Subject: driverless carrier for 30 t drums

We fit out plants that build large drums. For one customer we need a driverless, battery-powered flat carrier that drives under a drum, lifts it off its stands, carries it through the halls and sets it down. If it works there, we expect to take 20 a year.

A drum weighs up to 30,000 kg. It is 2,700 mm in diameter and may be held only on two bands, each 460 mm wide, 4,000 mm between centres. It waits on side lugs with its underside 800 mm above the floor, and must be raised at least 60 mm clear within 30 s. Sometimes one end comes down first, so half the weight may stand on one band alone.

The carrier must travel lengthwise and sideways and turn on the spot. Laden, we need 0.45 m/s lengthwise, 0.2 m/s sideways, and safe holding on a 3% slope. Keep it within 5.6 m by 2.6 m. Empty, it may weigh 9 t, because of our crane. The slab takes 6 t per wheel and has joints with steps of up to 5 mm.

It works indoors among people on foot, to ISO 3691-4. It should run six hours of mixed duty between charges. The stations have charging plates standing 25 mm above the floor; magnetic tape and radio tags mark the routes.

Our aim is 250,000 euros each. We understand that you cut, form, weld, machine, grind and paint in house, print and mould small plastics, and buy castings, forgings, gears, heat treatment and plating from regular suppliers.

Please send us a proposal.

The designer's answer:

**What the drum asks of the floor and the body**

1. I allow 8 t for the carrier, so 38 t stand on the floor. About 6.25 t of the carrier rest on the lift; the rest is lower carriers, wheels and gearing.
2. The worst standing case is 15 t on one band. With the units placed as in decision 4 and the load on a seat's outer edge, the near pair of units carries 15 × 3.755/3.3 + 3.1 + 0.9 = 21.1 t.

**Eight small wheels that steer themselves**

3. Four steered single wheels would each carry 21.1/2 = 10.5 t, and the slab allows 6 t. Four units with two wheels each bring this to 5.3 t. A 400 × 180 polyurethane press-on tyre carries 6.5 t. Each wheel has its own motor, so the speed difference turns the unit. That saves four steering drives, which helps the price.
4. The units stand 3,300 apart lengthwise.
   - At 2,600, 15 t would act 700 outside the wheels, against 6.25 t at 1,300. The ratio is 0.77, and the body tips.
   - Directly under the bands, 4,000 apart, a unit's swept radius of about 475 would pass the end skirt.
   - At 3,300 the ratio is 6.25 × 1,650/(15 × 350) = 1.96, and 1.51 with the load on the seat's outer edge, 455 outside the wheels.
5. A rocker lets the two wheels of a unit tilt 4° each way, so both stay loaded.

**One ram for lifting, levelling and springing**

6. Jacks under the saddles alone would leave the wheels unsprung. Instead a ram stands on each steering axis and raises the whole body.
   - The worst ram load in lifting is (17.1 + 3.1)/2 t, or 99 kN. A 100 mm bore needs 126 bar; an 80 mm bore would need 197, above the pump's 160 bar relief.
   - Working lift is 100, with 25 more each way. Kneeling by 25 brings the charging contacts from 40 to 15 above the floor, so they press 10 into a 25 mm plate.
   - The 10 L/min pump gives 5.3 mm/s on four rams.
   - A gas accumulator springs each ram, at about 15 kN/mm laden (estimate). A 5 mm step under one unit twists the body and changes each ram by 15 × 5/4 = 19 kN.
7. The ram rocks on a spherical bearing and carries no side load. Four 60 mm rods do. At peak drive a unit pushes 2 × 1,575/0.2 = 15.8 kN at the floor. Fully raised, that is 9.3 kN m at the rods' seats, or 110 MPa in each rod. They are of tempered 42CrMo4, ground and chromed.

**Torque at the wheel**

8. A 10 N m, 3,000 rpm motor drives a 35:1 reducer and an 18/31/64 gear train, 124:1 in all.
   - Speed: 24.1 rpm on a 400 wheel is 0.505 m/s.
   - Torque: 10 × 124 × 0.85 = 1,050 N m, 1,575 at peak. Eight wheels pull 42 kN. A 3% slope with 2% rolling drag asks 18.6.
   - Steering on the spot under full load takes an estimated 850 to 1,050 N m a wheel, still to be tested. This sets the motor's size.
   - The reducer carries 350 N m, its rating, and 525 of its 700 at peak.
   - Eight 3.5 N m brakes give 17.4 kN; the slope asks 11.2. Brakes of 6 N m would overload the wheels in a sideways stop.
9. The gear case's nose reaches into the wheel, so the tyre's middle lies between the planes of the two tapered bearings. The axle therefore has little overhang.
10. Each unit turns in a sealed slewing bearing. Sideways travel needs 90° and a spin 71°, so ±140° is enough. An energy chain with the motor leads costs less than slip rings for six phases a unit. Oil goes through a swivel on the axis.

**A body of flat plate**

11. At 20 a year, laser-cut S355 plate, welded, needs no large tooling. Webs are 12 and 15 thick, top flanges 20. With 15 t on one seat's outer edge, the body bends with 147 kN × 0.455 m = 67 kN m. Even the two side webs alone, at their window, see 79 MPa.
12. The frame is too large for our machining centre. Each slewing seat is skimmed on its pad before the pad goes into the frame.
13. Two saddles, 4,000 apart, have rolled seats of 1,350 radius. As drawn, the straight ramps beside the seats cut into the drum's curve: at 543 from the middle they reach 188.9 above the deck, the curve only 187.0. The drum would rest on them, 1.9 above the seat, so they, and the edge of the inner side plate along them, must be lowered by more than that. The ribs at the seat's ends also stand 0.4 into the curve, and must be lowered below it. Each saddle is 410 wide, but its seat only 310: it ends 100 short of the outer edge, because 15 t on that edge would leave a ratio of only 1.24 against tipping. Beyond the seat the saddle lies at least 4 lower; a drum with one end 100 higher comes down by only 2.5 there. The seat's outer edge stands on a web of its own. Under 15 t laid evenly the seat's plate sees 88 MPa; with all 15 t on the edge, the web sees 10.5 MPa along its length, or 105 on a tenth of it. Each is held by eight M20 and two dowels, so another drum size needs only other saddles.

**Seeing people when the body is up**

14. Two corner scanners look out through windows 152 to 190 above the floor. Raised by 100, they look over a lying person. Four compact scanners then take over, with their plane 82 above the floor, 182 when raised. That stays under the 200 of ISO 3691-4.

**Power**

15. Two 51.2 V, 300 Ah batteries hold 30.7 kWh. Drives sit on cooling plates behind the end doors. Power leads run beside the spine, signal leads beside the side webs.

**Making**

- Frame, skins, saddles: mostly laser-cut plate, folded or rolled where needed, welded, painted. Side flanges, rails and cable trays are sawn from stock sections.
- Gear cases and wheel cores: 160 of each a year, sand-cast in ductile iron and machined. The case has 2° of draft and is cast round one core.
- Drive gears: 16MnCr5, hobbed, case hardened, bores ground.
- Axles, rods, shafts, pistons: turned and ground.
- Carriers and trays: thick plate, with the bores finished after welding.
- Deck covers: 6 mm aluminium, so that people can lift them.
- Bought: motors, reducers, bearings, tyres, valves, batteries, drives, scanners.

**Assembly and service**

1. Weld pads and seats, skim them, then weld the frame and paint it.
2. Build each lower carrier with cylinder, rocker, drivetrains and wheels; lower the tray with its rods into it.
3. Raise the four units into the frame and screw them on from above; fit drums, chains and swivels from above too.
4. Fit hydraulics, switchgear, sensors and cables, then batteries, saddles, doors and covers.
5. Prove it at 33 t.

A unit comes out downward, with the body on stands and the saddle off, because the saddle covers some of the ring's screws.

**Check against the brief**

- 30 t: met by calculation; 113 bar a ram with the load shared evenly.
- Two bands: met in place; the saddles are 4,000 apart, and their seats lie within the bands, at the inner edge by 230 - 205 = 25. The carrier must stop that closely lengthwise, which is to be tested. Laid evenly, once the ramps and ribs are lowered, 15 t press with 147 kN/(310 × 930 mm) = 0.51 MPa, a third more than on seats 410 wide. Do your bands take that?
- 15 t on one band: met, with a margin against tipping of 1.96 at the saddle's middle and 6.25 × 1,650/(15 × 455) = 1.51 on the seat's outer edge. The rams can't pull, so only the body's weight holds it down. A seat over the saddle's full width would leave 1.24, and a quarter more load would tip it.
- Wheel load 6 t: met standing, 5.3 t; to be tested in a brake stop while running sideways under a full, raised drum. Brakes of 6 N m would bring 4.75 t + 30 kN × 1.85 m/(1.14 m × 4 wheels) = 6.0 t there, and the body's swing on its springs could take this to 6.8 t for a moment. With the 3.5 N m brakes it is 4.75 + 2.05 × 3.5/6 = 5.9 t, swing included. 5.9 is barely under 6 and rests on a guess at the swing, so this stop must be tested. The weaker brakes let it roll further when the current fails; the scanners' fields are set by the way measured, sideways in that test and lengthwise in a second one, at full speed down the 3% slope. There it rolls about 38 t × (0.505 m/s)²/(2 × (17.4 - 11.2) kN) = 0.8 m, against 0.07 sideways on the level.
- Drum 800 above the floor: met; the seat passes at 773 and rises to 873, so 73 clear, in about 26 s: at 10 L/min the rams take 3.1 L and their accumulators some 1.3 L.
- 0.45 m/s: met, 0.505. Sideways: limited to 0.25 m/s laden; to be tested.
- Turning on the spot laden: to be tested; it may use the motors' full rating.
- 3% slope: met; brakes hold 1.6 times the need.
- 5.6 × 2.6 m: met, 5.04 × 2.33 m over hinges and signal strips.
- 9 t empty: 8.0 t estimated, to be weighed.
- 5 mm steps: to be tested; with 30 t shared evenly, a ram on the step rises to (89 + 19) kN, or 137 bar, and each wheel under it to (108/9.81 + 0.44)/2 = 5.7 t, close to the slab's 6.
- Six hours: to be tested; at an estimated 3 kW average, 80% of the charge lasts 8 h. Laden without a stop, it runs under five.
- ISO 3691-4: scan height met at the working lift, 182. The rams' last 25 would bring it to 207, so they are kept for uneven floor. The rest is to be tested.
- Charging plates: met, 10 of the contacts' 12 mm travel.
- Tape and tags: met only when lowered and running lengthwise; missed with a drum up. Raised or sideways, it steers by the scanners' map. Is that enough for you? If not, it must lower the drum again once clear of the stands, which brings the track sensors and the tag reader back to their height, and sideways travel needs track sensors of its own, which the model still lacks. Between the stands it would still steer by the map.
- Price: not costed; the sum against your 250,000 euros must be made before release. Self-steering units, flat plate and energy chains serve it.

The saddles' ramps and ribs must be lowered, the price summed, and the tape and the pressure on your bands settled with you, before the model that follows is released for building.

design.py (build123d, millimetres) builds the pieces and their assembly, and ends with product, the parts list, where each made piece names the folder of its shop programs. Part 1 of 5:

FILE: design.py
"""Heavy-load AGV for 30 t: a welded flat body with two drum saddles, on four lifting twin-wheel differential units."""

import math
from collections import defaultdict
from itertools import product as product_of

from build123d import *


# ---------------------------------------------------------------- body: x across, y along, z up
HALF_W, HALF_L, DECK_Z, CLEARANCE = 1150, 2500, 700, 100
SKIN_T, DECK_T, PLATE_T, WEB_T, WALL_T, HEAVY_T = 4, 6, 10, 12, 15, 20  # plate thicknesses
LEDGE_Z = DECK_Z - DECK_T
FLANGE_Z = LEDGE_Z - HEAVY_T
SKIRT_X, SKIRT_Y = 1075, 2430
WEB_IN, SKIN_IN, FACE_IN = SKIRT_X - WEB_T, HALF_W - SKIN_T, HALF_L - SKIN_T
FACE_LOW = 200
RAIL_LOW, RAIL_W, RAIL_H, RAIL_WALL, RAIL_R = 290, 80, 50, 4, 6
CORNER_R = 80
CORNER_X, CORNER_Y = HALF_W - CORNER_R, HALF_L - CORNER_R
SLOPE, SLOPE_Y, DECK_BEND_R = 40, 2393, 9  # the underside of the deck turns down here
WEB_SPLICE, SKIN_SPLICE = 300, 1450  # butt welds, ground flush: the laser's table is 3 m long
WEB_END = 2200
UNIT_X, UNIT_Y = 570, 1650  # the body alone holds down 15 t on one saddle 1.96 times over, and 1.51 times on its seat's outer edge
WINDOW_Y, WINDOW_L, WINDOW_H, WINDOW_Z, WINDOW_R = 1260, 380, 110, 215, 40
WINDOW_GUARD, WINDOW_SCREWS = (440, 140), [(-205, 0), (205, 0)]  # flush screws, from outside
BAY_Y, BAY_END = 725, 2170  # the inner faces of the bulkheads
END_BAY_Y = BAY_END + WALL_T
PAD_TOP, PAD_T, PAD_BORE, PAD_SCREW_D, ACCESS_D, PAD_NOTCH = 630, 25, 338, 30, 28, 90
PAD_LOW = PAD_TOP - PAD_T
RIB_Y, RIB_H, RIB_GAP = 390, 140, 6  # two ribs under each pad, clear of the cable trays
PAD_L = BAY_END - BAY_Y - WALL_T
SIDE_FLANGE_W, SIDE_FLANGE_END, SPINE_FLANGE_W = 110, 2360, 120
FLANGE_IN = SKIN_IN - SIDE_FLANGE_W
BAY_FLANGE, BEAM_FLANGE = (680, 840), (1760, 2200)  # from y to y
NOTCH_W, LINER_T = 200, 3  # motor cables and hoses cross the bulkheads here
POWER_X, SIGNAL_X, WAY_Z, WAY_D = 48, 1022, 560, 50  # cable ways in the bulkheads
TRAY_W, TRAY_H, TRAY_T, TRAY_L, TRAY_LOW = 80, 50, 6, 1000, 534
SPINE_WINDOW, SPINE_WINDOW_Z = (520, 60), 620

# deck covers
SEAM, COVER_JOINT_Y, END_DECK_Y = 3, 720, 1790
HAND_SLOT = (90, 24)
CENTRE_SLOTS = [(x, y) for x in (300, 850) for y in (-260, 260)]
WHEEL_SLOTS = [(575, WINDOW_Y + y) for y in (-260, 260)]
END_SLOT_X = 1005
SOCKET_AT, SOCKET_D, SOCKET_TOP = (850, 780), 76, 696
COVER_SCREW_X, CENTRE_SCREW_Y, WHEEL_SCREW_Y = (35, 1090), (-600, 600), (900, 1650)  # flush screws

# saddles
SADDLE_Y, SADDLE_HALF, SADDLE_W, SADDLE_H = 2000, 1050, 410, 228
SADDLE_FOOT, SADDLE_GAP, EAR_LOW = 960, 12, 123
SADDLE_IN = SADDLE_W / 2 - WALL_T
SEAT_OUT, SEAT_DROP = SADDLE_W / 2 - 100, 10  # the seat ends here, so that a drum on its edge can't tip the body; the outer side lies that much lower
SEAT_R, SEAT_LOW, SEAT_HALF, RAMP_END = 1350, 73, 465, 632
POCKET_RIBS = (RAMP_END + 4, 838)
SADDLE_SLOT, SADDLE_SLOT_AT, SADDLE_SLOT_LEAN = (125, 18), (622, 86), 52
SADDLE_BOLTS = [(x, y) for x in (-900, -745, 745, 900) for y in (-90, 90)]
SADDLE_DOWELS, DOWEL_SLOT = [(-700, 135), (700, -135)], (25, 20.4)  # the second stands in a slot
HALVING_Z, HALVING_PLAY = 80, 0.25  # the ribs cross in slots

# end faces
DOOR_OPENING, DOOR_X, DOOR_Z, DOOR_GAP, DOOR_R = (712, 372), 584, 408, 3, 14
HINGE_X, HINGE_Y, HINGE_OUT, HINGE_LEAF, DOOR_SWING = DOOR_OPENING[0] / 2 - DOOR_GAP / 2, 100, 7, (25, 50, 6), 110
HINGE_SCREW_X, HINGE_SCREW_Y = 15, 15
HINGE_STRIP = (22, 2 * HINGE_Y + HINGE_LEAF[1])  # behind the sheet, for the hinges' threads
PULL_X, PULL, PULL_SCREW_Y, LOCK_X, LOCK_D, CAM_Z, CAM_T = -232, (40, 104, 8), 42, -304, 22, -10.8, 3
HATCH, HATCH_Z = (376, 246), 470
HATCH_SCREWS = [(x, y) for x in (-150, 0, 150) for y in (-111, 111)]
HATCH_FRAME, HATCH_WINDOW = (490, 262), (330, 196)

# lamps, buttons and scanners
RECESS_Z, LAMP_Z, LAMP_D, LAMP_THREAD = (361, 546), 450, 90, 30
LAMP_FLAT = (CORNER_R - SKIN_T) * math.sqrt(0.5)  # from the corner's axis to the flat behind the lamp
BUTTON_HOLE, SLOPE_BUTTON_X, SLOPE_BUTTON_UP = 22.5, 1030, 68
SIDE_BUTTON_Y, SIDE_BUTTON_Z, CUP_D, CUP_DEPTH, CUP_WALL = 865, 605, 100, 36, 4
KEYPAD, KEYPAD_UP, KEYPAD_SCREWS = (96, 84, 6), 72, [(-40, 0), (40, 0)]
GRILLE_Z, GRILLE_SLOT, GRILLE_PITCH = 605, (44, 12), (62, 26)
SOUNDER_D, SOUNDER_SCREWS = 76, [(-55, 0), (55, 0)]
STRIP_Y, STRIP_Z, STRIP, STRIP_WALL = 2255, 520, (120, 330, 16), 2.5
STRIP_WINDOW, STRIP_WINDOW_Y, DIFFUSER, DIFFUSER_BOND = (76, 124), 78, (84, 136, 3), 0.1
STRIP_SCREWS, STRIP_SINK = [(x, y) for x in (-52, 52) for y in (-148, 148)], 4
LED_BOARD, LED_BOARD_Z, BOARD_T = (104, 270), -14, 1.6  # the board lies behind the skin
LED_BOARD_SCREWS = [(x, y) for x in (-47, 47) for y in (-110, 0, 110)]
SCANNER_CUT, SCANNER_NOTCH_X, SCANNER_OUT, SCANNER_Z = 170, 965, 150, 232  # SCANNER_OUT: from the slanted wall to the mirror
SCANNER, SCANNER_HOOD_H = (112, 110, 84), 62
SCANNER_WALL_SCREWS, SCANNER_SIDE_SCREWS, BRACKET_SLOT = [(x, y) for x in (-30, 30) for y in (-14, 14)], (104, 124), (9.6, 6.6)
SCANNER_CHANNEL, BRACKET_TOE = (SCANNER[0], SCANNER_SIDE_SCREWS[1] + 10, SKIN_T, 5, 56), 15  # two angles as one U: inside, leg, thickness, radius, width
GUARD_X, GUARD_Y, GUARD_NOSE = 1155, 2505, 60
# Raised more than 25, those two look over a lying person. Four compact ones then take over, one under each side and end, each facing straight out.
# Their plane is 82 high, 182 raised (ISO 3691-4: under 200), and at any steering angle each sees past the wheel units to both corners of its side
LOW_SCANNER_Z, LOW_WINDOW_H, LOW_CAP_H, LOW_OPENING = 134, 28, 16, 86
LOW_SIDE_AT, LOW_END_AT, LOW_HOLE_AT = (950, 110), (-420, 2320), (-600, 2360)
LOW_PLATE, LOW_BOLTS, LOW_NUT_H = (130, 140), [(0, -58), (-45, 58), (45, 58)], 5.2  # nuts on three bolts level each one

# ---------------------------------------------------------------- wheel unit: x along the axle, y the way it rolls
STEER, ROCK, LIFT_UP, FLOAT = 145, 4, 100, 25  # the steering works to 140 each way; its stops stand 5 further
WHEEL_D, WHEEL_W, BAND_T, TREAD_W = 400, 180, 8, 156
AXLE_Z = WHEEL_D / 2
PIVOT_Z, PIVOT_D, PIVOT_L = 125, 70, 430
GREASE_OFF, GREASE_WAY_D, GREASE_OUT_D, GREASE_TAP = 22, 7, 6, 8  # the nipples stand under the shaft's axis, where a grease gun passes the reducers
ROCK_PIN_Z, ROCK_PIN_D, ROCK_HOLE_D = PIVOT_Z + 143, 20, 40
PRESS, BUSH_PRESS, BUSH_PLAY = 0.04, 0.065, 0.12  # on the diameter; a bush's bore closes by its press
BLOCK, BLOCK_LOW = (180, 340, 90), 310
BLOCK_TOP = BLOCK_LOW + BLOCK[2]
LEG_T, LEG_LOW, LEG_BEVEL = 30, 60, 12
BEAM_HALF, BEAM_T, BEAM_Z = 110, 40, (55, 356)
THRUST_D, THRUST_T, THRUST_PLAY = 100, 5.5, 0.5  # a rocker bush's flange
THRUST_FACE_D, LEG_FACE, BEAM_FACE = 104, 2, 1  # it lies between two spot faces
BEAM_Y = BLOCK[1] / 2 - LEG_FACE + THRUST_PLAY + THRUST_T - BEAM_FACE
PIVOT_BUSH_D, GUIDE_BUSH_D, GUIDE_WIPER_H = 80, 70, 5
RODS = [(x, y) for x in (-46, 46) for y in (-95, 95)]  # their bushes and wipers stay 10 from the legs, which leaves room for the weld
ROD_D, ROD_PLAY, ROD_LOW, ROD_SEAT, ROD_TAP = 60, 0.1, 182, 35, 32
# The ram is a free strut: it rocks on a spherical bearing under the tray and clears the gland, so that the guide rods take all side load.
BORE_D, BARREL_D, RAM_D, RAM_NECK_D, GLAND_BORE, COLLAR_D, SCALLOP_D = 100, 120, 70, 35, 71, 166, 72
BASE_LOW, BARREL_LOW, BASE_TOP, WELD_BEVEL = 162, 172, 180, 7
RUN_OUT_D, RUN_OUT_Z = 102, (190, 193)  # the hone runs out here, under the seal's path
RAM_LOW, RAM_NOSE = BASE_TOP + FLOAT, (60, 12)
PISTON_LOW = RAM_LOW + RAM_NOSE[1]
PISTON_TOP = PISTON_LOW + 40
OIL_WAY_D, OIL_STEP_Z, OIL_OUTLET_D = (18, 14), 410, 6
GLAND_LOW = PISTON_TOP + LIFT_UP + FLOAT
BARREL_TOP = BLOCK_TOP + 12
GLAND_TOP, GLAND_SINK = BARREL_TOP + 20, (18, 6)
GLAND_CIRCLE, GLAND_SCREWS, GLAND_TAP = 144, 6, 22
VENT_AT, VENT_D, VENT_Z, VENT_TIP, VENT_FLAT_X = (-44, 0), 5, (BARREL_TOP + GLAND_TOP) / 2, GLAND_TOP - 5, -80
BARREL_SEAT_D = BARREL_D + 0.6
PISTON_SEAL, WEAR_BAND = (42.5, PISTON_LOW + 5, 13), (48.5, PISTON_LOW + 23, 12)  # grooves: bottom radius, z, width
BACK_UP_T, BORE_PLAY = 1.5, 0.15  # the ring behind the piston's seal; the play of band and gland, of which the nickel takes 0.05
ROD_SEAL, WIPER = (39, GLAND_LOW + 22, 7), (39, GLAND_TOP - 8, 5)
CARRIER, CARRIER_LOW, CARRIER_R, CARRIER_RELIEF_D = (184, 282, 40), 463, 46, 70
TRAY_Z = CARRIER_LOW + CARRIER[2]
RAM_BEARING, RAM_SPHERE_R = (90, 28), 49  # ISO 12240-3, GE 35 AW
RAM_SHOULDER = TRAY_Z - RAM_BEARING[1]
TRAY_TOP, TRAY_D, TRAY_BORE, TRAY_TAP = TRAY_Z + 50, 456, 40, 12
RAM_NUT, RAM_NUT_SLOT, RAM_NUT_Z, RAM_WASHER_T, RAM_TOP = (52, 11), (6, 2.5), TRAY_TOP + 2.7, 3, TRAY_TOP + 17
RING_Z, RING_H, RING_STEP, RING_BORE, RING_RACE = TRAY_TOP - 20, 44, 12, 380, 450
RING_TOP, RING_SPIGOT_R = RING_Z + RING_H + RING_STEP, RING_BORE / 2 - 0.05
RING_CIRCLES, RING_SCREWS, INNER_RING_THREAD, RING_MODULE, RING_TEETH, ENCODER_TEETH = (405, 490), 16, 12, 5, 108, 18
ENCODER_Y, ENCODER_Z, ENCODER_CIRCLE, TONGUE_W = RING_MODULE * (RING_TEETH + ENCODER_TEETH) / 2, RING_Z - 8, 48, 90
ENCODER_PINION_Z = (RING_Z + 3, RING_Z + 15, RING_Z + 29)  # hub, teeth, top
SEAT_D, SEAT_BORE, SEAT_SPIGOT, LUG_R = 550, 396, 4, 142
STOP_PIN_AT, STOP_PIN_D, STOP_PIN_Z, KNOCK_OUT_D = (-165, 0), 40, TRAY_Z + 10, 10
LUG_HALF = 180 - STEER + math.degrees(math.asin((STOP_PIN_D / 2 + 0.05) / STOP_PIN_AT[0]))
PROXIMITY_R, PROXIMITY_L, PROXIMITY_TAP, LIMIT_LEAD = 150, 65, 38, 11  # a limit sensor stands that many degrees ahead of the pin, and meets the lug at 141
PROXIMITY_AT = [(PROXIMITY_R * math.cos(a), PROXIMITY_R * math.sin(a)) for a in map(math.radians, (0, 180 - LIMIT_LEAD, 180 + LIMIT_LEAD))]
CABLE_HOLES = [(-108, 45), (108, -45)]
STROKE_SENSOR_Y, JUNCTION_AT, SENSOR_NUT_H = BEAM_Y + 12, (135, 85), 4
G38, G14, PIPE_PITCH, G18, G18_PITCH = 16.66, 13.16, 1.337, 9.73, 0.907  # ISO 228 G3/8, G1/4 and G1/8
# An energy chain lies on the pad. It unrolls from a drum on the tray against a guide, and its loop travels a third of the steering angle, under the deck cover.
# Its links bend both ways: CHAIN_BEND in the loop, CHAIN_IN backwards round the drum.
CHAIN, CHAIN_WINDOW, CHAIN_IN, CHAIN_BEND = (60, 34), (52, 27), 200, 115
CHAIN_OUT = CHAIN_IN + 2 * CHAIN_BEND
CHAIN_FIXED, CHAIN_LOOP, CHAIN_MOVING = 20, 73, -90  # degrees round the steering axis
DRUM_R, DRUM_ARC, GUIDE_R, GUIDE_ARC, CHAIN_WALL_H = CHAIN_IN - CHAIN[0] / 2, (-72, 178), CHAIN_OUT + CHAIN[0] / 2 + 2, (27, 128), 30
DRUM_SPACER_L, DRUM_SPACERS, DRUM_TAP, DRUM_SLOT, DRUM_TAB = 80, [(0, -80), (-55, 45), (55, 45)], 20, (100, 44), (44, 258)
DRUM_Z = TRAY_TOP + DRUM_SPACER_L
TAIL_Z, TAIL_D, TAIL_L, TAIL_ANGLE = 681, 12, 540, 95  # the swivel's tube passes over the chain and its guide
CLAMP, CLAMP_R, CLAMP_SCREW_Y, CLAMP_SINK = (30, 44, 62), 500, 14, 6

# drivetrain: z runs outward along the axle from the unit's middle, x toward the motor, y up
MODULE, WHEEL_TEETH, IDLER_TEETH, PINION_TEETH, REDUCER_RATIO, BACKLASH = 4, 64, 31, 18, 35, 0.3
IDLER_X = MODULE * (WHEEL_TEETH + IDLER_TEETH) / 2
PINION_X = IDLER_X + MODULE * (IDLER_TEETH + PINION_TEETH) / 2
CASE_Z = BEAM_HALF + WALL_T
CASE_FLANGE_Z, CASE_BOSS_Z, CASE_FLOOR_Z, CASE_BACK_Z, NOSE_END = CASE_Z + 20, CASE_Z + 40, CASE_Z + 44, CASE_Z + 60, 322
CASE_ROOM, CASE_WALL, NOSE_R, NOSE_FILLET, CORE_D, DRAFT = (137, 72), 12, 72, 40, 88, 2
CASE_OUTLINE = [(-218, -133), (-80, -156), (80, -156), (218, -133), (385, -100), (385, 100), (218, 156), (-218, 156)]
CASE_BOLT_X, CASE_BOLT_Y, CASE_DOWEL_Y, SPOT_FACE = BEAM_Y + BEAM_T / 2, 108, 140, (34, 2)
CASE_BOLT_TAP, CASE_DOWEL_SINK, DOWEL_PASS_D = 36, 20, 12.5
CASE_BOLTS = [(x, y) for x in (-CASE_BOLT_X, CASE_BOLT_X) for y in (-CASE_BOLT_Y, CASE_BOLT_Y)]
CASE_DOWELS = [(x, CASE_DOWEL_Y) for x in (-CASE_BOLT_X, CASE_BOLT_X)]
CASE_SCREWS, FILLER_AT = [(366, -82), (366, 82)], (234, 62)
CORD_OUT, CORD_GROOVE = 6, (4, 2.3)  # for a 3 mm O-ring cord
BEARING_D, BEARING_BORE, BEARING_W, BEARING_Z = 100, 65, 27, (200, 283)  # ISO 355 33013
CUP_SEAT_D, CONE_SEAT_D, CONE_W = BEARING_D - 0.05, BEARING_BORE + 0.02, 26.5  # P7 and m6
SEAL_Z, SEAL_LAND_D = BEARING_Z[1] + BEARING_W + 1, 80
AXLE_END, NUT_Z, GEAR_SEAT_D, AXLE_THREAD, AXLE_PITCH = CASE_Z - 3, CASE_Z + 14, 60, 55, 2
AXLE_NUT, AXLE_NUT_SLOT, NUT_RECESS, NUT_ROOM_D = (75, 11), (7, 3), (80, 7), 100  # DIN 981 KM 11
TAB_WASHER, TAB_W, TAB_TONGUE_W, TAB_SLOT, TAB_SLOT_Z, TAB_SLOT_FLOOR = (67, 81, 1.5), 7, 8, (9, 10, 34), CASE_Z + 8, 24.5  # DIN 5406 MB 11; its slot runs into a keyway
HUB_Z, HUB_FACE, HUB_D, PILOT_D, PILOT_H, WHEEL_CIRCLE, WHEEL_BOLTS = 326, 346, 196, 120, 12, 160, 8
WHEEL_IN, CORE_OUT_D, RIM_T, WHEEL_WEB_T = 190, 340, 18, 20
WHEEL_OUT, BAND_PRESS, BAND_LEAD = WHEEL_IN + WHEEL_W, 0.35, (339, 20)  # a press-on tyre asks 0.1% of its bore; its band starts on a smaller land
WHEEL_GEAR_Z, IDLER_Z, PINION_Z = (CASE_Z + 5, CASE_Z + 37), (CASE_Z + 4, CASE_Z + 38), (CASE_Z + 3, CASE_Z + 39)
AXLE_KEY, AXLE_KEY_Z, AXLE_KEY_SINK = (18, 11, 56), 171.5, 7  # DIN 6885 A, two opposite
SPLINES, SPLINE_D, SPLINE_W, END_WASHER, PINION_RECESS = 6, (26, 32), 6, (40, 7), (42, 8)  # ISO 14, 6 x 26 x 32
IDLER_PIN_D, IDLER_PIN_Z, NEEDLE_D, NEEDLE_W = 30, (CASE_Z - 9, CASE_Z + 51), 40, 30
NEEDLE_SEAT_D = NEEDLE_D - PRESS  # P7
IDLER_SEAT_Z = (IDLER_PIN_Z[0] - 0.5, IDLER_PIN_Z[1] + 0.5)
REDUCER_D, REDUCER_L, REDUCER_SPIGOT, REDUCER_CIRCLE = 130, 150, 80, 110
MOTOR_Z = BEAM_HALF - REDUCER_L
MOTOR_W, MOTOR_L, MOTOR_SPIGOT, MOTOR_CIRCLE, MOTOR_SHAFT, MOTOR_FLANGE_T = 130, 285, 110, 145, 22, 12  # 130 servo flange
MOTOR_KEY = (6, 6, 36)  # DIN 6885 A
MOTOR_PLUGS, MOTOR_PLUG_TOP, MOTOR_CORES = (MOTOR_Z - 205, MOTOR_Z - 260), 95, (0, 11, -11)

# ---------------------------------------------------------------- equipment
FLOOR_Z = CLEARANCE + WEB_T
BAY_X = 550
BATTERY, BATTERY_Y, BATTERY_FOOT = (800, 620, 400), -310, 40
BATTERY_SCREWS = [(x, y) for x in (-340, 340) for y in (-332, 332)]
BATTERY_POSTS = [(x, 250) for x in (-60, 60, 200, 260, 320)]  # plus, minus, management bus, enable loop in and out
HOLE_Y, FLOOR_HOLE, EAR, EAR_T = 115, (240, 70), 12, 4
COLLECTOR_Z = 40  # the body kneels by FLOAT onto a floor plate 25 high, which passes between the wheels and under the gear cases
PLATE, PLATE_Y = (800, 480), 420
PLATE_SCREWS = [(x, y) for x in (-380, 380) for y in (-220, 220)]
PLATE_Z = FLOOR_Z + PLATE_T
PUMP_AT, PUMP_SCREWS = (0, 100), [(x, y) for x in (-60, 240) for y in (-115, 115)]
MANIFOLD_AT, MANIFOLD, MANIFOLD_SCREWS, MANIFOLD_TAP = (-205, -130), (310, 70, 160), [(x, y) for x in (-76, 76) for y in (-20, 20)], 14
VALVE_X, GAUGE_Z, VALVE_Z, RELIEF_Z, WORK_PORT_Z = (-114, -38, 38, 114), 20, 58, 100, 140  # a station for each ram
RISER_IN, RISER_LOW, GALLERY_IN, GALLERY_DROP, GALLERY_D, WORK_WAY_D, GAUGE_WAY_D, PORT_DEPTH = 42, 12, 17.5, 15, 14, 12, 8, 14
VALVE_THREAD, CAVITY_THREAD_L, CAVITY_CHAMBER, CAVITY_NOSE = 20, 14.5, (18.5, 20.5), (15, 40)  # ISO 7789, two ports, M20 x 1.5; diameter and depth
CAVITY_SEAL_L, CAVITY_LEAD_L, CAVITY_CONE = 2.4, 2, 30  # the O-rings' seat and lead-in are 15 and 20 degrees from a form tool
VALVE_BOX_AT, VALVE_BOX_WALL, VALVE_BOX_SCREWS, BOX_LID_T = (120, -105), 3, [(x, y) for x in (-73, 73) for y in (-53, 53)], 4
VALVE_BOARD, VALVE_BOARD_Z, BOX_ENTRY_Y, BOX_ENTRY_Z = (110, 80), 12, range(-42, 43, 12), 55
VALVE_BOARD_SCREWS = [(x, y) for x in (-50, 50) for y in (-35, 35)]
PANEL, PANEL_Z = (636, 330), 410
PANEL_SCREWS = [(x, y) for x in (-145, 145) for y in (-145, 145)]
DRIVE_X, DRIVE_UP, DIN_RAIL_L, DIN_RAIL_Y, DIN_SCREW_X = 236, 10, 280, 62, 125
CONTROLLER, SERVICE_MODULE, SERVICE_X = (200, 110, 90), (36, 90, 70), 120
TRACK_Y, TRACK_Z = 2290, 85
HANGER_W, HANGER_LEG, HANGER_T, HANGER_R, HANGER_SCREW_UP = 180, 50, 6, 12, 32
TRACK_HOLE_AT = (150, 2360)
ANTENNA, ANTENNA_BOND = (22, 115, 6), 0.1  # upright, on the back of each end's centre cover
DISTRIBUTOR_Z = 400
# Bought boxes: their size, and their sockets as (x, y, z, way out). Each has an ear with a screw at both ends of x.
UP, FRONT, BACK, LEFT, RIGHT, DOWN = (0, 0, 1), (0, -1, 0), (0, 1, 0), (-1, 0, 0), (1, 0, 0), (0, 0, -1)
BOXES = {
    "Isolator": ((120, 110, 100), [(35, 30, 100, UP), (0, 30, 100, UP), (-40, 0, 100, UP)]),
    "Fuse": ((150, 80, 100), [(55, 0, 100, UP), (-55, 0, 100, UP), (-15, -25, 100, UP), (-15, 25, 100, UP)]),
    "Contactor": ((110, 90, 100), [(38, 0, 100, UP), (-38, 0, 100, UP), (0, -45, 30, FRONT)]),
    "Charging contactor": ((80, 70, 80), [(20, 0, 80, UP), (-20, 0, 80, UP), (0, -35, 30, FRONT)]),
    "Bus block": ((300, 80, 60), [(x, y, 60, UP) for y in (-20, 20) for x in range(-120, 121, 40)]),
    "Converter": ((240, 120, 70), [(x, 0, 70, UP) for x in (-90, -60, 60, 90, 30)]),  # minus, plus, and fused outputs for both bay nodes and the valve relay
    "Bay node": ((232, 66, 30), [(x, y, 30, UP) for y in (-16, 16) for x in range(-96, 97, 32)]),
    "Valve relay": ((80, 60, 60), [(x, 0, 60, UP) for x in (-26, 0, 26)]),  # from its contacts, to its coil, to its contacts
    "Valve box": ((160, 120, 80), []),
    "Distributor": ((180, 110, 80), [(x, 55, 55, BACK) for x in (-58, -38, 38, 58)] + [(x, -55, z, FRONT) for x in (-55, 55) for z in (25, 55)]),
    "Servo drive": ((110, 200, 80), [(0, -100, 40, FRONT), (0, 60, 80, UP)] + [(x, 100, z, BACK) for x in (-25, 25) for z in (36, 62)]),  # supply, bus, and four to the motor
    "Junction box": ((56, 40, 24), [(x, y, 24, UP) for x in (-19, 0, 19) for y in (-10, 10)]),
    "Track sensor": ((116, 40, 25), [(0, 20, 14, BACK)]),
    "Charging contacts": ((260, 64, 30), [(-60, 0, 30, UP), (60, 0, 30, UP)]),
    "Tag reader": ((260, 64, 30), [(0, 0, 30, UP)]),
    "Stroke sensor": ((46, 50, 50), [(0, 25, 30, BACK)]),
    "Low scanner": ((80, 80, 38), [(0, 40, 12, BACK)]),  # its socket lies in the blind sector
    "Chain end": ((CHAIN[0], 40, CHAIN[1]), []),
}
SOCKET_H = 12
BAY_NODE_AT, VALVE_RELAY_AT = (220, -205), (300, -105)
POWER_LAYOUT = {"Isolator": [(300, -100)], "Fuse": [(110, -60)], "Contactor": [(-80, -60), (-250, -60)], "Charging contactor": [(-325, -165)], "Bus block": [(-190, 130)],
                "Converter": [(210, 130)], "Bay node": [BAY_NODE_AT]}

CLEAR = {3: 3.4, 4: 4.5, 5: 5.5, 6: 6.6, 8: 9, 10: 11, 12: 13.5, 16: 17.5, 20: 22}  # ISO 273, medium
PITCH = {3: 0.5, 4: 0.7, 5: 0.8, 6: 1, 8: 1.25, 10: 1.5, 12: 1.75, 16: 2, 20: 2.5, 24: 3}
FIXTURE_D = 7  # holes by which a plate is screwed down for milling
EDGE_BREAK = 0.3  # taken off the cut edges that a hand meets, before painting
SINK = 2.24  # ISO 10642 heads, times the thread
ON_FLOOR = (Align.CENTER, Align.CENTER, Align.MIN)
HANGING = (Align.CENTER, Align.CENTER, Align.MAX)


# ================================================================ helpers
def both(value):
    return (-value, value)


def circle_of(diameter, count, start=0.0, about=(0, 0)):
    turns = [math.radians(start + 360 * k / count) for k in range(count)]
    return [(about[0] + diameter / 2 * math.cos(a), about[1] + diameter / 2 * math.sin(a)) for a in turns]


def polar(radius, degrees):
    return (radius * math.cos(math.radians(degrees)), radius * math.sin(math.radians(degrees)))


def shifted(spots, x, y):
    return [(u + x, v + y) for u, v in spots]


def ears(name, x=0, y=0):
    """Where the two screws of a bought box stand."""
    return [(x + u, y) for u in both(BOXES[name][0][0] / 2 + EAR)]


def span(x0, y0, x1, y1, mode=Mode.ADD):
    """A rectangle of the open sketch, from corner to corner."""
    with Locations(((x0 + x1) / 2, (y0 + y1) / 2)):
        Rectangle(abs(x1 - x0), abs(y1 - y0), mode=mode)


def holes(spots, diameter):
    """Round holes in the open sketch."""
    with Locations(*spots):
        Circle(diameter / 2, mode=Mode.SUBTRACT)


def pocket(spots, diameter, low, high, plane=Plane.XY):
    """Round holes in the open part, between two levels of a plane."""
    with Locations(*[plane.location * Pos(x, y, low) for x, y in spots]):
        Cylinder(diameter / 2, high - low, align=ON_FLOOR, mode=Mode.SUBTRACT)


def cone(spots, diameter, depth, plane):
    """A 90 degree countersink or lead-in under a plane's face."""
    with Locations(*[plane.location * Pos(x, y) for x, y in spots]):
        Cone(diameter / 2 - depth, diameter / 2, depth, align=HANGING, mode=Mode.SUBTRACT)


def countersunk(spots, thread, face, depth):
    pocket(spots, CLEAR[thread], face - depth, face)
    cone(spots, SINK * thread, (SINK * thread - CLEAR[thread]) / 2, Plane.XY.offset(face))


def tapped(spots, thread, depth, plane):
    """Blind threads under a plane's face, drilled three pitches deeper."""
    pocket(spots, thread, -depth, 0, plane)
    pocket(spots, round(thread - PITCH[thread] + 0.01, 1), -depth - 3 * PITCH[thread], 0, plane)


def bored(spots, diameter, depth, plane, lead=1.0):
    """A seat under a plane's face, with its lead-in."""
    pocket(spots, diameter, -depth, 0, plane)
    cone(spots, diameter + 2 * lead, lead, plane)


def above(z):
    return Plane.XY.offset(z)


def below(z):
    """A face that looks down; its y runs against the piece's."""
    return Plane(origin=(0, 0, z), x_dir=(1, 0, 0), z_dir=(0, 0, -1))


def chamfered(outline):
    """Corners (r, z) or (r, z, chamfer) as plain points."""
    points = []
    for before, here, after in zip([outline[-1], *outline], outline, [*outline[1:], outline[0]]):
        if len(here) == 2:
            points.append(here)
            continue
        for other in (before, after):
            share = here[2] / math.dist(here[:2], other[:2])
            points.append((here[0] + (other[0] - here[0]) * share, here[1] + (other[1] - here[1]) * share))
    return points


def section(outline):
    """Half of a round piece's section, to revolve about z."""
    with BuildSketch(Plane.XZ) as half:
        Polygon(*chamfered(outline), align=None)
    return half.sketch


def turned(outline):
    with BuildPart() as piece:
        revolve(section(outline), Axis.Z)
    return piece.part


def annulus(inner, outer, low, high):
    return turned([(inner, low), (outer, low), (outer, high), (inner, high)])


def toothed(module, teeth, z):
    """Involute teeth of 20 degrees with the root fillets that a hob leaves, one of them on +x, as a face at height z."""
    pitch, pressure, nose = module * teeth / 2, math.radians(20), 0.2 * module
    base, tip, deep, thick = pitch * math.cos(pressure), pitch + module, 1.25 * module - nose, (math.pi * module - BACKLASH) / 4
    involute = lambda r: math.tan(a := math.acos(min(base / r, 1))) - a
    at = lambda r, angle: Vector(r * math.cos(angle), r * math.sin(angle), z)

    def on_fillet(normal):
        """Radius and angle from the tooth's middle, where the hob's nose cuts with that normal."""
        x, y = pitch - deep - nose * math.sin(normal), (deep / math.sin(normal) + nose) * math.cos(normal)
        return math.hypot(x, y), (thick + deep * math.tan(pressure) + nose / math.cos(pressure) + deep / math.tan(normal)) / pitch - math.atan2(y, x)

    root = [on_fillet(math.radians(normal)) for normal in (90, 55, 38, 27, 20)]
    radii = [root[-1][0] + (tip - root[-1][0]) * (k / 5) ** 1.5 for k in range(1, 6)]
    flank = root[-1:] + [(r, thick / pitch + involute(pitch) - involute(r)) for r in radii]
    edges, step = [], 2 * math.pi / teeth
    for middle in (k * step for k in range(teeth)):
        for side, curve in product_of((-1, 1), (root, flank)):
            points = [at(r, middle + side * angle) for r, angle in curve]
            edges.append(Edge.make_spline(points) if teeth < 50 else Edge.make_three_point_arc(points[0], points[len(points) // 2], points[-1]))
        for (r, angle), about, wide in ((flank[-1], middle, 0), (root[0], middle + step / 2, step / 2)):
            edges.append(Edge.make_three_point_arc(*[at(r, about + side * (angle - wide)) for side in (-1, 0, 1)]))
    return Face(Wire(edges))


def slope_z(y):
    """The underside of the sloping deck end."""
    return LEDGE_Z - (y - SLOPE_Y) * math.tan(math.radians(SLOPE))


def seat_z(x, under=0):
    """A saddle's seat above the deck, or a line that much under it."""
    return SEAT_LOW + SEAT_R - math.sqrt((SEAT_R + under) ** 2 - x * x)


# The slope's underside in the end deck's coordinates: origin on its lower edge, y down the slope.
SLOPE_PLANE = Plane(Pos(0, HALF_L - END_DECK_Y, slope_z(HALF_L) - LEDGE_Z) * Rot(-SLOPE, 0, 0))
RAMP_FROM, RAMP_TO = (SEAT_HALF + WALL_T, seat_z(SEAT_HALF + WALL_T)), (RAMP_END, SADDLE_H)
RAMP_ANGLE = math.degrees(math.atan2(RAMP_TO[1] - RAMP_FROM[1], RAMP_TO[0] - RAMP_FROM[0]))
RAMP_L = math.dist(RAMP_FROM, RAMP_TO) - 2
SEAT_END = SEAT_HALF - 5


# ================================================================ welded frame
def make_long_side_web():
    """The inner wall of a side beam; its lower part is the skirt. x runs along the vehicle, y is the height."""
    with BuildPart() as web:
        with BuildSketch():
            Polygon((-WEB_SPLICE, CLEARANCE), (SKIRT_Y, CLEARANCE), (SKIRT_Y, FACE_LOW), (FACE_IN, FACE_LOW), (FACE_IN, RAIL_LOW),
                    (WEB_END, RAIL_LOW), (WEB_END, FLANGE_Z), (-WEB_SPLICE, FLANGE_Z), align=None)
            with Locations((WINDOW_Y, WINDOW_Z)):
                RectangleRounded(WINDOW_L, WINDOW_H, WINDOW_R, mode=Mode.SUBTRACT)
            holes([(SIDE_BUTTON_Y, SIDE_BUTTON_Z)], 46)  # for the stop button's contacts
            holes([(0, GRILLE_Z)], SOUNDER_D + 2)
            holes(shifted(SOUNDER_SCREWS, 0, GRILLE_Z), 6)
        extrude(amount=WEB_T)
        countersunk(shifted(WINDOW_SCREWS, WINDOW_Y, WINDOW_Z), 6, WEB_T, WEB_T)
    return web.part


def make_short_side_web():
    """It ends early, at a scanner's corner."""
    end = SKIRT_Y - SCANNER_CUT
    with BuildPart() as web:
        with BuildSketch():
            Polygon((-end, CLEARANCE), (-WEB_SPLICE, CLEARANCE), (-WEB_SPLICE, FLANGE_Z), (-WEB_END, FLANGE_Z), (-WEB_END, RAIL_LOW), (-end, RAIL_LOW), align=None)
            with Locations((-WINDOW_Y, WINDOW_Z)):
                RectangleRounded(WINDOW_L, WINDOW_H, WINDOW_R, mode=Mode.SUBTRACT)
            holes([(-SIDE_BUTTON_Y, SIDE_BUTTON_Z)], 46)
        extrude(amount=WEB_T)
        countersunk(shifted(WINDOW_SCREWS, -WINDOW_Y, WINDOW_Z), 6, WEB_T, WEB_T)
    return web.part


def make_window_guard():
    """Shuts a window in the skirt from behind, to keep feet from the wheels; unscrewed, it comes out through the window."""
    with BuildPart() as guard:
        with BuildSketch():
            RectangleRounded(*WINDOW_GUARD, 20)
            holes(WINDOW_SCREWS, 6)
        extrude(amount=SKIN_T)
    return guard.part


def bulkhead_outline():
    span(-WEB_IN, CLEARANCE, WEB_IN, FLANGE_Z)
    for x in both(UNIT_X):
        span(x - NOTCH_W / 2, PAD_TOP, x + NOTCH_W / 2, FLANGE_Z, Mode.SUBTRACT)
    holes([(x, WAY_Z) for x in (*both(POWER_X), *both(SIGNAL_X))], WAY_D)


def make_bulkhead():
    with BuildPart() as wall:
        with BuildSketch():
            bulkhead_outline()
        extrude(amount=WALL_T)
    return wall.part


PANEL_WALL_TAPS = [spot for x in both(DOOR_X) for spot in shifted(PANEL_SCREWS, x, PANEL_Z)]


def make_panel_bulkhead():
    """The cross beam under a saddle: it shuts the wheel bays, and carries the electrics behind the doors"""
    with BuildPart() as wall:
        with BuildSketch():
            bulkhead_outline()
            holes(PANEL_WALL_TAPS, 8)
            holes(ears("Distributor", 0, DISTRIBUTOR_Z), 6)
        extrude(amount=WALL_T)
    return wall.part


def make_centre_spine():
    with BuildPart() as spine:
        with BuildSketch():
            span(-BAY_Y, CLEARANCE, BAY_Y, FLANGE_Z)
            with Locations((0, SPINE_WINDOW_Z)):
                SlotOverall(*SPINE_WINDOW, mode=Mode.SUBTRACT)
        extrude(amount=WALL_T)
    return spine.part


def plain_plate(length, width, thickness):
    with BuildPart() as plate:
        with BuildSketch():
            Rectangle(length, width)
        extrude(amount=thickness)
    return plate.part


def make_bay_spine():
    return plain_plate(PAD_L, FLANGE_Z - CLEARANCE, WALL_T)


LOW_SIDE_PLACE, LOW_END_PLACE = (Pos(*at, LOW_SCANNER_Z) * Rot(0, 0, turn) * Rot(180, 0, 0) for at, turn in ((LOW_SIDE_AT, -90), (LOW_END_AT, 0)))  # head down, -y outward
LOW_SIDE_BOLTS, LOW_END_BOLTS = ([tuple((place * Pos(x, y)).position)[:2] for x, y in LOW_BOLTS] for place in (LOW_SIDE_PLACE, LOW_END_PLACE))
FLOOR_TAPS = {12: shifted(BATTERY_SCREWS, BAY_X, BATTERY_Y), 10: shifted(PLATE_SCREWS, BAY_X, PLATE_Y), 6: ears("Tag reader", BAY_X, HOLE_Y) + LOW_SIDE_BOLTS}


def make_bay_floor():
    with BuildPart() as floor:
        with BuildSketch():
            span(WALL_T / 2, -BAY_Y, WEB_IN, BAY_Y)
            with Locations((BAY_X, HOLE_Y)):
                RectangleRounded(*FLOOR_HOLE, 8, mode=Mode.SUBTRACT)
            with Locations(LOW_SIDE_AT):
                RectangleRounded(LOW_OPENING, LOW_OPENING, 6, mode=Mode.SUBTRACT)
            for thread, spots in FLOOR_TAPS.items():
                holes(spots, thread)
        extrude(amount=WEB_T)
    return floor.part


RING_SPOTS = [circle_of(RING_CIRCLES[0], RING_SCREWS, 180 / RING_SCREWS), circle_of(RING_CIRCLES[1], RING_SCREWS)]
RING_ACCESS = [(middle + x, UNIT_Y + y) for middle in both(UNIT_X) for x, y in RING_SPOTS[1] if UNIT_Y + y > BEAM_FLANGE[0]]  # holes that a saddle covers
RING_SINK = (20, 8)  # for the heads of M12; it ends above the raceway
CLAMP_PLACE = Rot(0, 0, TAIL_ANGLE) * Pos(CLAMP_R, 0, PAD_TOP)
CLAMP_SCREWS = [(0, y) for y in both(CLAMP_SCREW_Y)]
PAD_FITTINGS = [polar(r, CHAIN_FIXED) for r, _ in ears("Chain end", CHAIN_OUT)] + [tuple((CLAMP_PLACE * Pos(x, y)).position)[:2] for x, y in CLAMP_SCREWS]
PAD_TAPS = [(hand * x, -y) for x, y in PAD_FITTINGS for hand in (-1, 1)]  # for both hands: two of the pads lie turned over
PAD_X = (WALL_T / 2 - UNIT_X, WEB_IN - UNIT_X)
SEAT_FIXTURE = circle_of(424, 4, 45)  # through seat and pad: screws here line them up for welding, and hold them down for skimming


def make_wheel_pad():
    """Spans a wheel bay. The origin is on the steering axis, x and y point outward; the notch is for a stop button's contacts"""
    with BuildPart() as pad:
        with BuildSketch():
            span(PAD_X[0], BAY_Y + WALL_T - UNIT_Y, PAD_X[1], BAY_END - UNIT_Y)
            with Locations((PAD_X[1], SIDE_BUTTON_Y - UNIT_Y)):
                RectangleRounded(2 * PAD_NOTCH, PAD_NOTCH, 15, mode=Mode.SUBTRACT)
            holes([(0, 0)], PAD_BORE)
            holes(RING_SPOTS[1], PAD_SCREW_D)
            holes(PAD_TAPS, 6)
            holes(SEAT_FIXTURE, FIXTURE_D)
        extrude(amount=PAD_T)
    return pad.part


def make_pad_rib():
    """Crosses a wheel bay under the pad; y is the height"""
    with BuildPart() as rib:
        with BuildSketch():
            span(PAD_X[0], PAD_LOW - RIB_H, PAD_X[1], PAD_LOW)
            with Locations(*[(x, TRAY_LOW + TRAY_H / 2) for x in PAD_X]):
                RectangleRounded(2 * (TRAY_W + RIB_GAP), TRAY_H + 2 * RIB_GAP, 10, mode=Mode.SUBTRACT)
        extrude(amount=HEAVY_T)
    return rib.part


def seat_opening():
    """The opening in a slewing seat: the lug in it is the steering stop and the sensors' target."""
    with BuildSketch() as opening:
        Circle(SEAT_BORE / 2)
        Polygon((0, 0), *[(SEAT_BORE, SEAT_BORE * math.tan(math.radians(a))) for a in both(LUG_HALF)], align=None, mode=Mode.SUBTRACT)
        Circle(LUG_R)
        fillet([v for v in opening.vertices() if math.hypot(v.X, v.Y) > LUG_R + 1 and v.X > 0 and abs(v.Y) > 1], 10)
    return opening.sketch


SEAT_SPIGOT_R = RING_RACE / 2 - 0.05


def make_slewing_seat():
    """It bears on the pad's underside, with a fillet weld round both edges; its spigot centres the bearing's outer ring.
    Face and spigot are finished on the welded pad, since no machine of the shop takes the whole frame"""
    high = PAD_LOW - RING_TOP
    with BuildPart() as seat:
        revolve(section([(0, -SEAT_SPIGOT), (SEAT_SPIGOT_R, -SEAT_SPIGOT, 0.5), (SEAT_SPIGOT_R, 0), (SEAT_D / 2, 0), (SEAT_D / 2, high), (0, high)]), Axis.Z)
        extrude(seat_opening(), amount=high, both=True, mode=Mode.SUBTRACT)
        pocket(SEAT_FIXTURE, FIXTURE_D, -SEAT_SPIGOT, high)
        pocket(RING_SPOTS[1], CLEAR[16], 0, high)
    return seat.part


SIDE_FLANGE_X = SKIN_IN - SIDE_FLANGE_W / 2
SIDE_FLANGE_TAPS = [(COVER_SCREW_X[1] - SIDE_FLANGE_X, y) for y in (*CENTRE_SCREW_Y, *WHEEL_SCREW_Y, *[-y for y in WHEEL_SCREW_Y])]


def make_side_flange():
    with BuildPart() as flange:
        with BuildSketch():
            Rectangle(SIDE_FLANGE_W, 2 * SIDE_FLANGE_END)
            holes(SIDE_FLANGE_TAPS, 6)
        extrude(amount=HEAVY_T)
    return flange.part


def spine_taps(places):
    return [(x, y) for x in both(COVER_SCREW_X[0]) for y in places]


def spine_flange(y0, y1, screws):
    with BuildPart() as flange:
        with BuildSketch():
            span(-SPINE_FLANGE_W / 2, y0, SPINE_FLANGE_W / 2, y1)
            holes(spine_taps(screws), 6)
        extrude(amount=HEAVY_T)
    return flange.part


def make_centre_spine_flange():
    return spine_flange(-BAY_FLANGE[0], BAY_FLANGE[0], CENTRE_SCREW_Y)


def make_bay_spine_flange():
    return spine_flange(BAY_FLANGE[1], BEAM_FLANGE[0], WHEEL_SCREW_Y)


def make_bay_flange():
    with BuildPart() as flange:
        with BuildSketch():
            span(-FLANGE_IN, BAY_FLANGE[0], FLANGE_IN, BAY_FLANGE[1])
            holes([(x, SOCKET_AT[1]) for x in both(SOCKET_AT[0])], SOCKET_D + 2)
        extrude(amount=HEAVY_T)
    return flange.part


def make_beam_flange():
    """A saddle's bed, on the spine and the panel bulkhead, between the side flanges; the origin is under the saddle's middle"""
    with BuildPart() as flange:
        with BuildSketch():
            span(-FLANGE_IN, BEAM_FLANGE[0] - SADDLE_Y, FLANGE_IN, BEAM_FLANGE[1] - SADDLE_Y)
            with Locations(*[(x, 0) for x in both(FLANGE_IN)]):
                RectangleRounded(2 * (FLANGE_IN - END_SLOT_X) + 50, HAND_SLOT[0] + 40, 12, mode=Mode.SUBTRACT)
            holes(SADDLE_BOLTS, 20)
            holes(SADDLE_DOWELS, 20)
            holes(shifted(RING_ACCESS, 0, -SADDLE_Y), ACCESS_D)
        extrude(amount=HEAVY_T)
    return flange.part


SOCKET = [(12, 0), (SOCKET_D / 2, 0, 1), (SOCKET_D / 2, SOCKET_TOP - PAD_TOP, 2), (12, SOCKET_TOP - PAD_TOP, 1)]


def make_lifting_socket():
    """Takes an M24 hoist ring."""
    return turned(SOCKET)


def make_side_rail():
    with BuildPart() as rail:
        with BuildSketch():
            RectangleRounded(RAIL_W, RAIL_H, RAIL_R)
            RectangleRounded(RAIL_W - 2 * RAIL_WALL, RAIL_H - 2 * RAIL_WALL, RAIL_R - RAIL_WALL, mode=Mode.SUBTRACT)
        extrude(amount=CORNER_Y, both=True)
    return rail.part


def make_cable_tray():
    """An angle whose flat leg is welded to a web"""
    with BuildPart() as tray:
        with BuildSketch():
            span(0, 0, TRAY_W, TRAY_T)
            span(0, 0, TRAY_T, TRAY_H)
        extrude(amount=TRAY_L / 2, both=True)
    return tray.part


def rolled_strip(radius, arc, height):
    """It stands on z = 0 and starts on +x; the radius is its inner one."""
    with BuildPart() as strip:
        with BuildSketch(Plane.XZ):
            span(radius, 0, radius + SKIN_T, height)
        revolve(axis=Axis.Z, revolution_arc=arc)
    return strip.part


GUIDE_STRIP, DRUM_STRIP = ((radius, end - start, CHAIN_WALL_H) for radius, (start, end) in ((GUIDE_R, GUIDE_ARC), (DRUM_R - SKIN_T, DRUM_ARC)))


def make_chain_guide():
    return rolled_strip(*GUIDE_STRIP)


# ================================================================ skin
def make_centre_skin():
    with BuildPart() as skin:
        with BuildSketch():
            span(-SKIN_SPLICE, RAIL_LOW + RAIL_H, SKIN_SPLICE, LEDGE_Z)
            holes([(y, SIDE_BUTTON_Z) for y in both(SIDE_BUTTON_Y)], CUP_D)
            with Locations((0, GRILLE_Z)), GridLocations(*GRILLE_PITCH, 2, 4):
                SlotOverall(*GRILLE_SLOT, mode=Mode.SUBTRACT)
        extrude(amount=SKIN_T)
    return skin.part


def make_end_skin():
    low = RAIL_LOW + RAIL_H
    with BuildPart() as skin:
        with BuildSketch() as outline:
            Polygon((SKIN_SPLICE, low), (CORNER_Y, low), (CORNER_Y, slope_z(CORNER_Y)), (SLOPE_Y, LEDGE_Z), (SKIN_SPLICE, LEDGE_Z), align=None)
            fillet(outline.vertices().sort_by_distance((SLOPE_Y, LEDGE_Z))[0], DECK_BEND_R)
            with Locations((STRIP_Y, STRIP_Z)):  # for the strip's board
                RectangleRounded(LED_BOARD[0] + 4, LED_BOARD[1] + 4, 3, mode=Mode.SUBTRACT)
            holes(shifted(STRIP_SCREWS, STRIP_Y, STRIP_Z), 4)
        extrude(amount=SKIN_T)
    return skin.part


CUP = [(BUTTON_HOLE / 2, 0), (CUP_D / 2 + CUP_WALL, 0, 1), (CUP_D / 2 + CUP_WALL, CUP_DEPTH + CUP_WALL), (CUP_D / 2, CUP_DEPTH + CUP_WALL), (CUP_D / 2, CUP_WALL), (BUTTON_HOLE / 2, CUP_WALL)]


def make_button_cup():
    return turned(CUP)


HINGE_SCREWS = [(0, y + v) for y in both(HINGE_Y) for v in both(HINGE_SCREW_Y)]
FACE_HINGE_SCREWS = [spot for x in both(DOOR_X + HINGE_X + HINGE_SCREW_X) for spot in shifted(HINGE_SCREWS, x, DOOR_Z)]


def make_hinge_strip():
    with BuildPart() as strip:
        with BuildSketch():
            Rectangle(*HINGE_STRIP)
            holes(HINGE_SCREWS, 6)
        extrude(amount=DECK_T)
    return strip.part


def make_end_face():
    with BuildPart() as face:
        with BuildSketch():
            span(-CORNER_X, FACE_LOW, CORNER_X, slope_z(HALF_L))
            span(-CORNER_X, FACE_LOW, -SCANNER_NOTCH_X, RAIL_LOW, Mode.SUBTRACT)
            with Locations(*[(x, DOOR_Z) for x in both(DOOR_X)]):
                RectangleRounded(*DOOR_OPENING, DOOR_R, mode=Mode.SUBTRACT)
            with Locations((0, HATCH_Z)):
                RectangleRounded(HATCH[0] + 2 * DOOR_GAP, HATCH[1] + 2 * DOOR_GAP, DOOR_R, mode=Mode.SUBTRACT)
            holes(FACE_HINGE_SCREWS, CLEAR[6])
        extrude(amount=SKIN_T)
    return face.part


def make_hatch_frame():
    """Behind the end face: it takes the centre cover's screws, stops both doors and holds their cams"""
    with BuildPart() as frame:
        with BuildSketch():
            RectangleRounded(*HATCH_FRAME, 6)
            RectangleRounded(*HATCH_WINDOW, 10, mode=Mode.SUBTRACT)
            holes(HATCH_SCREWS, 6)
        extrude(amount=DECK_T)
    return frame.part

def make_end_skirt():
    with BuildPart() as skirt:
        with BuildSketch():
            span(SCANNER_CUT - SKIRT_X, CLEARANCE, WEB_IN, FACE_LOW)
        extrude(amount=WEB_T)
    return skirt.part


HANGER_SCREWS = ears("Track sensor", 0, TRACK_Y)


def make_end_floor():
    back = 25  # clear of the scanner's wall
    with BuildPart() as floor:
        with BuildSketch():
            Polygon((-WEB_IN, END_BAY_Y), (WEB_IN, END_BAY_Y), (WEB_IN, FACE_IN), (-SCANNER_NOTCH_X, FACE_IN), (SCANNER_CUT - SKIRT_X + back, SKIRT_Y),
                    (-WEB_IN, SKIRT_Y - SCANNER_CUT - back + WEB_T), align=None)
            holes(HANGER_SCREWS, CLEAR[6])
            holes([TRACK_HOLE_AT, LOW_HOLE_AT], WAY_D)
            holes(LOW_END_BOLTS, 6)
        extrude(amount=DECK_T)
    return floor.part


def make_end_deck():
    """Lies under a saddle and slopes down to the end face. The origin is on the underside, at its inner edge."""
    fold, end, drop = SLOPE_Y - END_DECK_Y, HALF_L - END_DECK_Y, slope_z(HALF_L) - LEDGE_Z
    lean, saddle = math.radians(SLOPE), SADDLE_Y - END_DECK_Y
    with BuildPart() as deck:
        with BuildSketch(Plane.YZ) as profile:
            crest = (fold + DECK_T * math.tan(lean / 2), DECK_T)
            Polygon((0, 0), (fold, 0), (end, drop), (end + DECK_T * math.sin(lean), drop + DECK_T * math.cos(lean)), crest, (0, DECK_T), align=None)
            fillet(profile.vertices().sort_by_distance((fold, 0))[0], DECK_BEND_R)
            fillet(profile.vertices().sort_by_distance(crest)[0], DECK_BEND_R + DECK_T)
        extrude(amount=HALF_W, both=True)
        with BuildSketch(SLOPE_PLANE):
            reach = CORNER_R / math.cos(lean)
            for side in (-1, 1):
                span(side * CORNER_X, -reach, side * (HALF_W + 1), 1)
                with Locations((side * CORNER_X, -reach)):
                    Ellipse(CORNER_R, reach, mode=Mode.SUBTRACT)
            with Locations(*[(x, -SLOPE_BUTTON_UP) for x in both(SLOPE_BUTTON_X)], (0, -KEYPAD_UP)):
                Circle(BUTTON_HOLE / 2)
            with Locations(*shifted(KEYPAD_SCREWS, 0, -KEYPAD_UP)):
                Circle(2)
        extrude(amount=DECK_T + 1, both=True, mode=Mode.SUBTRACT)
        with BuildSketch(), Locations(*[(x, saddle) for x in both(END_SLOT_X)]):
            RectangleRounded(*HAND_SLOT, 6, rotation=90)
        extrude(amount=DECK_T, mode=Mode.SUBTRACT)
        pocket(shifted(SADDLE_BOLTS + SADDLE_DOWELS, 0, saddle), 24, 0, DECK_T)
        pocket(shifted(RING_ACCESS, 0, -END_DECK_Y), ACCESS_D, 0, DECK_T)
    return deck.part


def band_top(angle):
    """How far the slope's underside lies above the lamp's recess, that many degrees round the corner."""
    return slope_z(CORNER_Y + CORNER_R * math.sin(math.radians(angle))) - RECESS_Z[1] - 0.2


def corner_band(height):
    return rolled_strip(CORNER_R - SKIN_T, 90, height)


def make_lower_corner_band():
    return corner_band(RECESS_Z[0] - RAIL_LOW)


def make_upper_corner_band():
    high = DECK_Z - RECESS_Z[1]
    with BuildPart() as band:
        add(corner_band(high))
        for angle in range(-10, 101, 10):
            with BuildSketch(Plane.XZ.rotated((0, 0, angle))):
                span(CORNER_R - 10, band_top(angle), CORNER_R + 10, high + 10)
        loft(mode=Mode.SUBTRACT)
    return band.part


def make_mirrored_corner_band():
    with BuildPart() as band:
        add(make_upper_corner_band())
        mirror(about=Plane((0, 0, 0), z_dir=(1, -1, 0)), mode=Mode.REPLACE)
    return band.part


def make_corner_shelf():
    """Closes the lamp's recess above and below."""
    with BuildPart() as shelf:
        with BuildSketch():
            Circle(CORNER_R - SKIN_T - 0.2)
            span(-LAMP_FLAT + 3, LAMP_FLAT, LAMP_FLAT - 3, CORNER_R, Mode.INTERSECT)
        extrude(amount=SKIN_T)
    return shelf.part


def make_lamp_plate():
    with BuildPart() as plate:
        with BuildSketch():
            span(-LAMP_FLAT + 0.2, RECESS_Z[0] - 12 - LAMP_Z, LAMP_FLAT - 0.2, RECESS_Z[1] + 12 - LAMP_Z)
            holes([(0, 0)], LAMP_THREAD)  # M30 x 1.5
        extrude(amount=PLATE_T)
    return plate.part


SCANNER_WALL_L = SCANNER_CUT * math.sqrt(2)


def make_scanner_wall():
    with BuildPart() as wall:
        with BuildSketch():
            span(-SCANNER_WALL_L / 2 + WEB_T, CLEARANCE - SCANNER_Z, SCANNER_WALL_L / 2 - WEB_T, RAIL_LOW - SCANNER_Z)
            holes(SCANNER_WALL_SCREWS, 8)
        extrude(amount=WEB_T)
    return wall.part


def make_scanner_guard():
    """The shelf under a scanner. The origin is the skirt's corner that is cut away."""
    x, y, lap = GUARD_X - SKIRT_X, GUARD_Y - SKIRT_Y, SCANNER_CUT + 40
    with BuildPart() as guard:
        with BuildSketch() as outline:
            Polygon((0, -SCANNER_CUT), (0, -lap), (5, -lap), (x, y - GUARD_NOSE), (x, y), (x - GUARD_NOSE, y), (-lap, 5), (-lap, 0), (-SCANNER_CUT, 0), align=None)
            fillet([v for v in outline.vertices() if v.X > 0 and v.Y > 0], 30)
        extrude(amount=WEB_T)
    return guard.part


def make_centre_cover():
    with BuildPart() as cover:
        with BuildSketch():
            span(SEAM / 2, SEAM / 2 - COVER_JOINT_Y, HALF_W, COVER_JOINT_Y - SEAM / 2)
            with Locations(*CENTRE_SLOTS):
                RectangleRounded(*HAND_SLOT, 6, mode=Mode.SUBTRACT)
        extrude(amount=DECK_T)
        countersunk(CENTRE_COVER_SCREWS, 6, DECK_T, DECK_T)
    return cover.part


CENTRE_COVER_SCREWS = [(x, y) for x in COVER_SCREW_X for y in CENTRE_SCREW_Y]
WHEEL_COVER_SCREWS = [(x, y) for x in COVER_SCREW_X for y in WHEEL_SCREW_Y]


def make_wheel_cover():
    with BuildPart() as cover:
        with BuildSketch():
            span(SEAM / 2, COVER_JOINT_Y + SEAM / 2, HALF_W, END_DECK_Y - SEAM)
            with Locations(*WHEEL_SLOTS):
                RectangleRounded(*HAND_SLOT, 6, mode=Mode.SUBTRACT)
            holes([SOCKET_AT], SOCKET_D + 4)
        extrude(amount=DECK_T)
        countersunk(WHEEL_COVER_SCREWS, 6, DECK_T, DECK_T)
    return cover.part


def make_mirrored_wheel_cover():
    with BuildPart() as cover:
        add(make_wheel_cover())
        mirror(about=Plane.YZ, mode=Mode.REPLACE)
    return cover.part


DOOR_HINGE_SCREWS = shifted(HINGE_SCREWS, HINGE_X - HINGE_SCREW_X, 0)
PULL_SCREWS = [(PULL_X, y) for y in both(PULL_SCREW_Y)]


def make_door():
    with BuildPart() as door:
        with BuildSketch():
            RectangleRounded(DOOR_OPENING[0] - 2 * DOOR_GAP, DOOR_OPENING[1] - 2 * DOOR_GAP, DOOR_R - DOOR_GAP)
            holes(DOOR_HINGE_SCREWS, CLEAR[6])
            holes(PULL_SCREWS, CLEAR[5])
            holes([(LOCK_X, 0)], LOCK_D + 0.5)
        extrude(amount=SKIN_T)
    return door.part


def make_hatch():
    """Of laminate, painted like the body: it is the antenna's window."""
    with BuildPart() as hatch:
        with BuildSketch():
            RectangleRounded(*HATCH, DOOR_R - DOOR_GAP)
            holes(HATCH_SCREWS, CLEAR[6])
        extrude(amount=SKIN_T)
    return hatch.part


def make_lock_cam():
    with BuildPart() as cam:
        with BuildSketch():
            with Locations((-20, 0)):
                SlotOverall(60, 20)
            Rectangle(8.2, 8.2, mode=Mode.SUBTRACT)
        extrude(amount=CAM_T)
    return cam.part


def channel(inside, leg, thickness, radius, width):
    """A bent U: its back lies on z = 0, its legs stand up at both ends of x."""
    with BuildPart() as bent:
        with BuildSketch(Plane.XZ) as profile:
            span(-inside / 2 - thickness, 0, inside / 2 + thickness, leg)
            fillet(profile.vertices().group_by(Axis.Y)[0], radius + thickness)
            with Locations((0, thickness + leg)):
                RectangleRounded(inside, 2 * leg, radius, mode=Mode.SUBTRACT)
        extrude(amount=width / 2, both=True)
    return bent.part


def make_scanner_bracket():
    """One of two angles; the slots let the scan plane be levelled"""
    with BuildPart() as bracket:
        add(channel(*SCANNER_CHANNEL))
        split(bisect_by=Plane.YZ.offset(BRACKET_TOE))
        pocket(SCANNER_WALL_SCREWS, CLEAR[8], 0, SKIN_T)
        with BuildSketch(Plane.YZ), Locations(*[(0, z) for z in SCANNER_SIDE_SCREWS]):
            SlotOverall(*BRACKET_SLOT)
        extrude(amount=SCANNER[0], both=True, mode=Mode.SUBTRACT)
    return bracket.part


HANGER_CHANNEL = (FACE_LOW - TRACK_Z - 2 * HANGER_T, HANGER_LEG, HANGER_T, HANGER_R, HANGER_W)
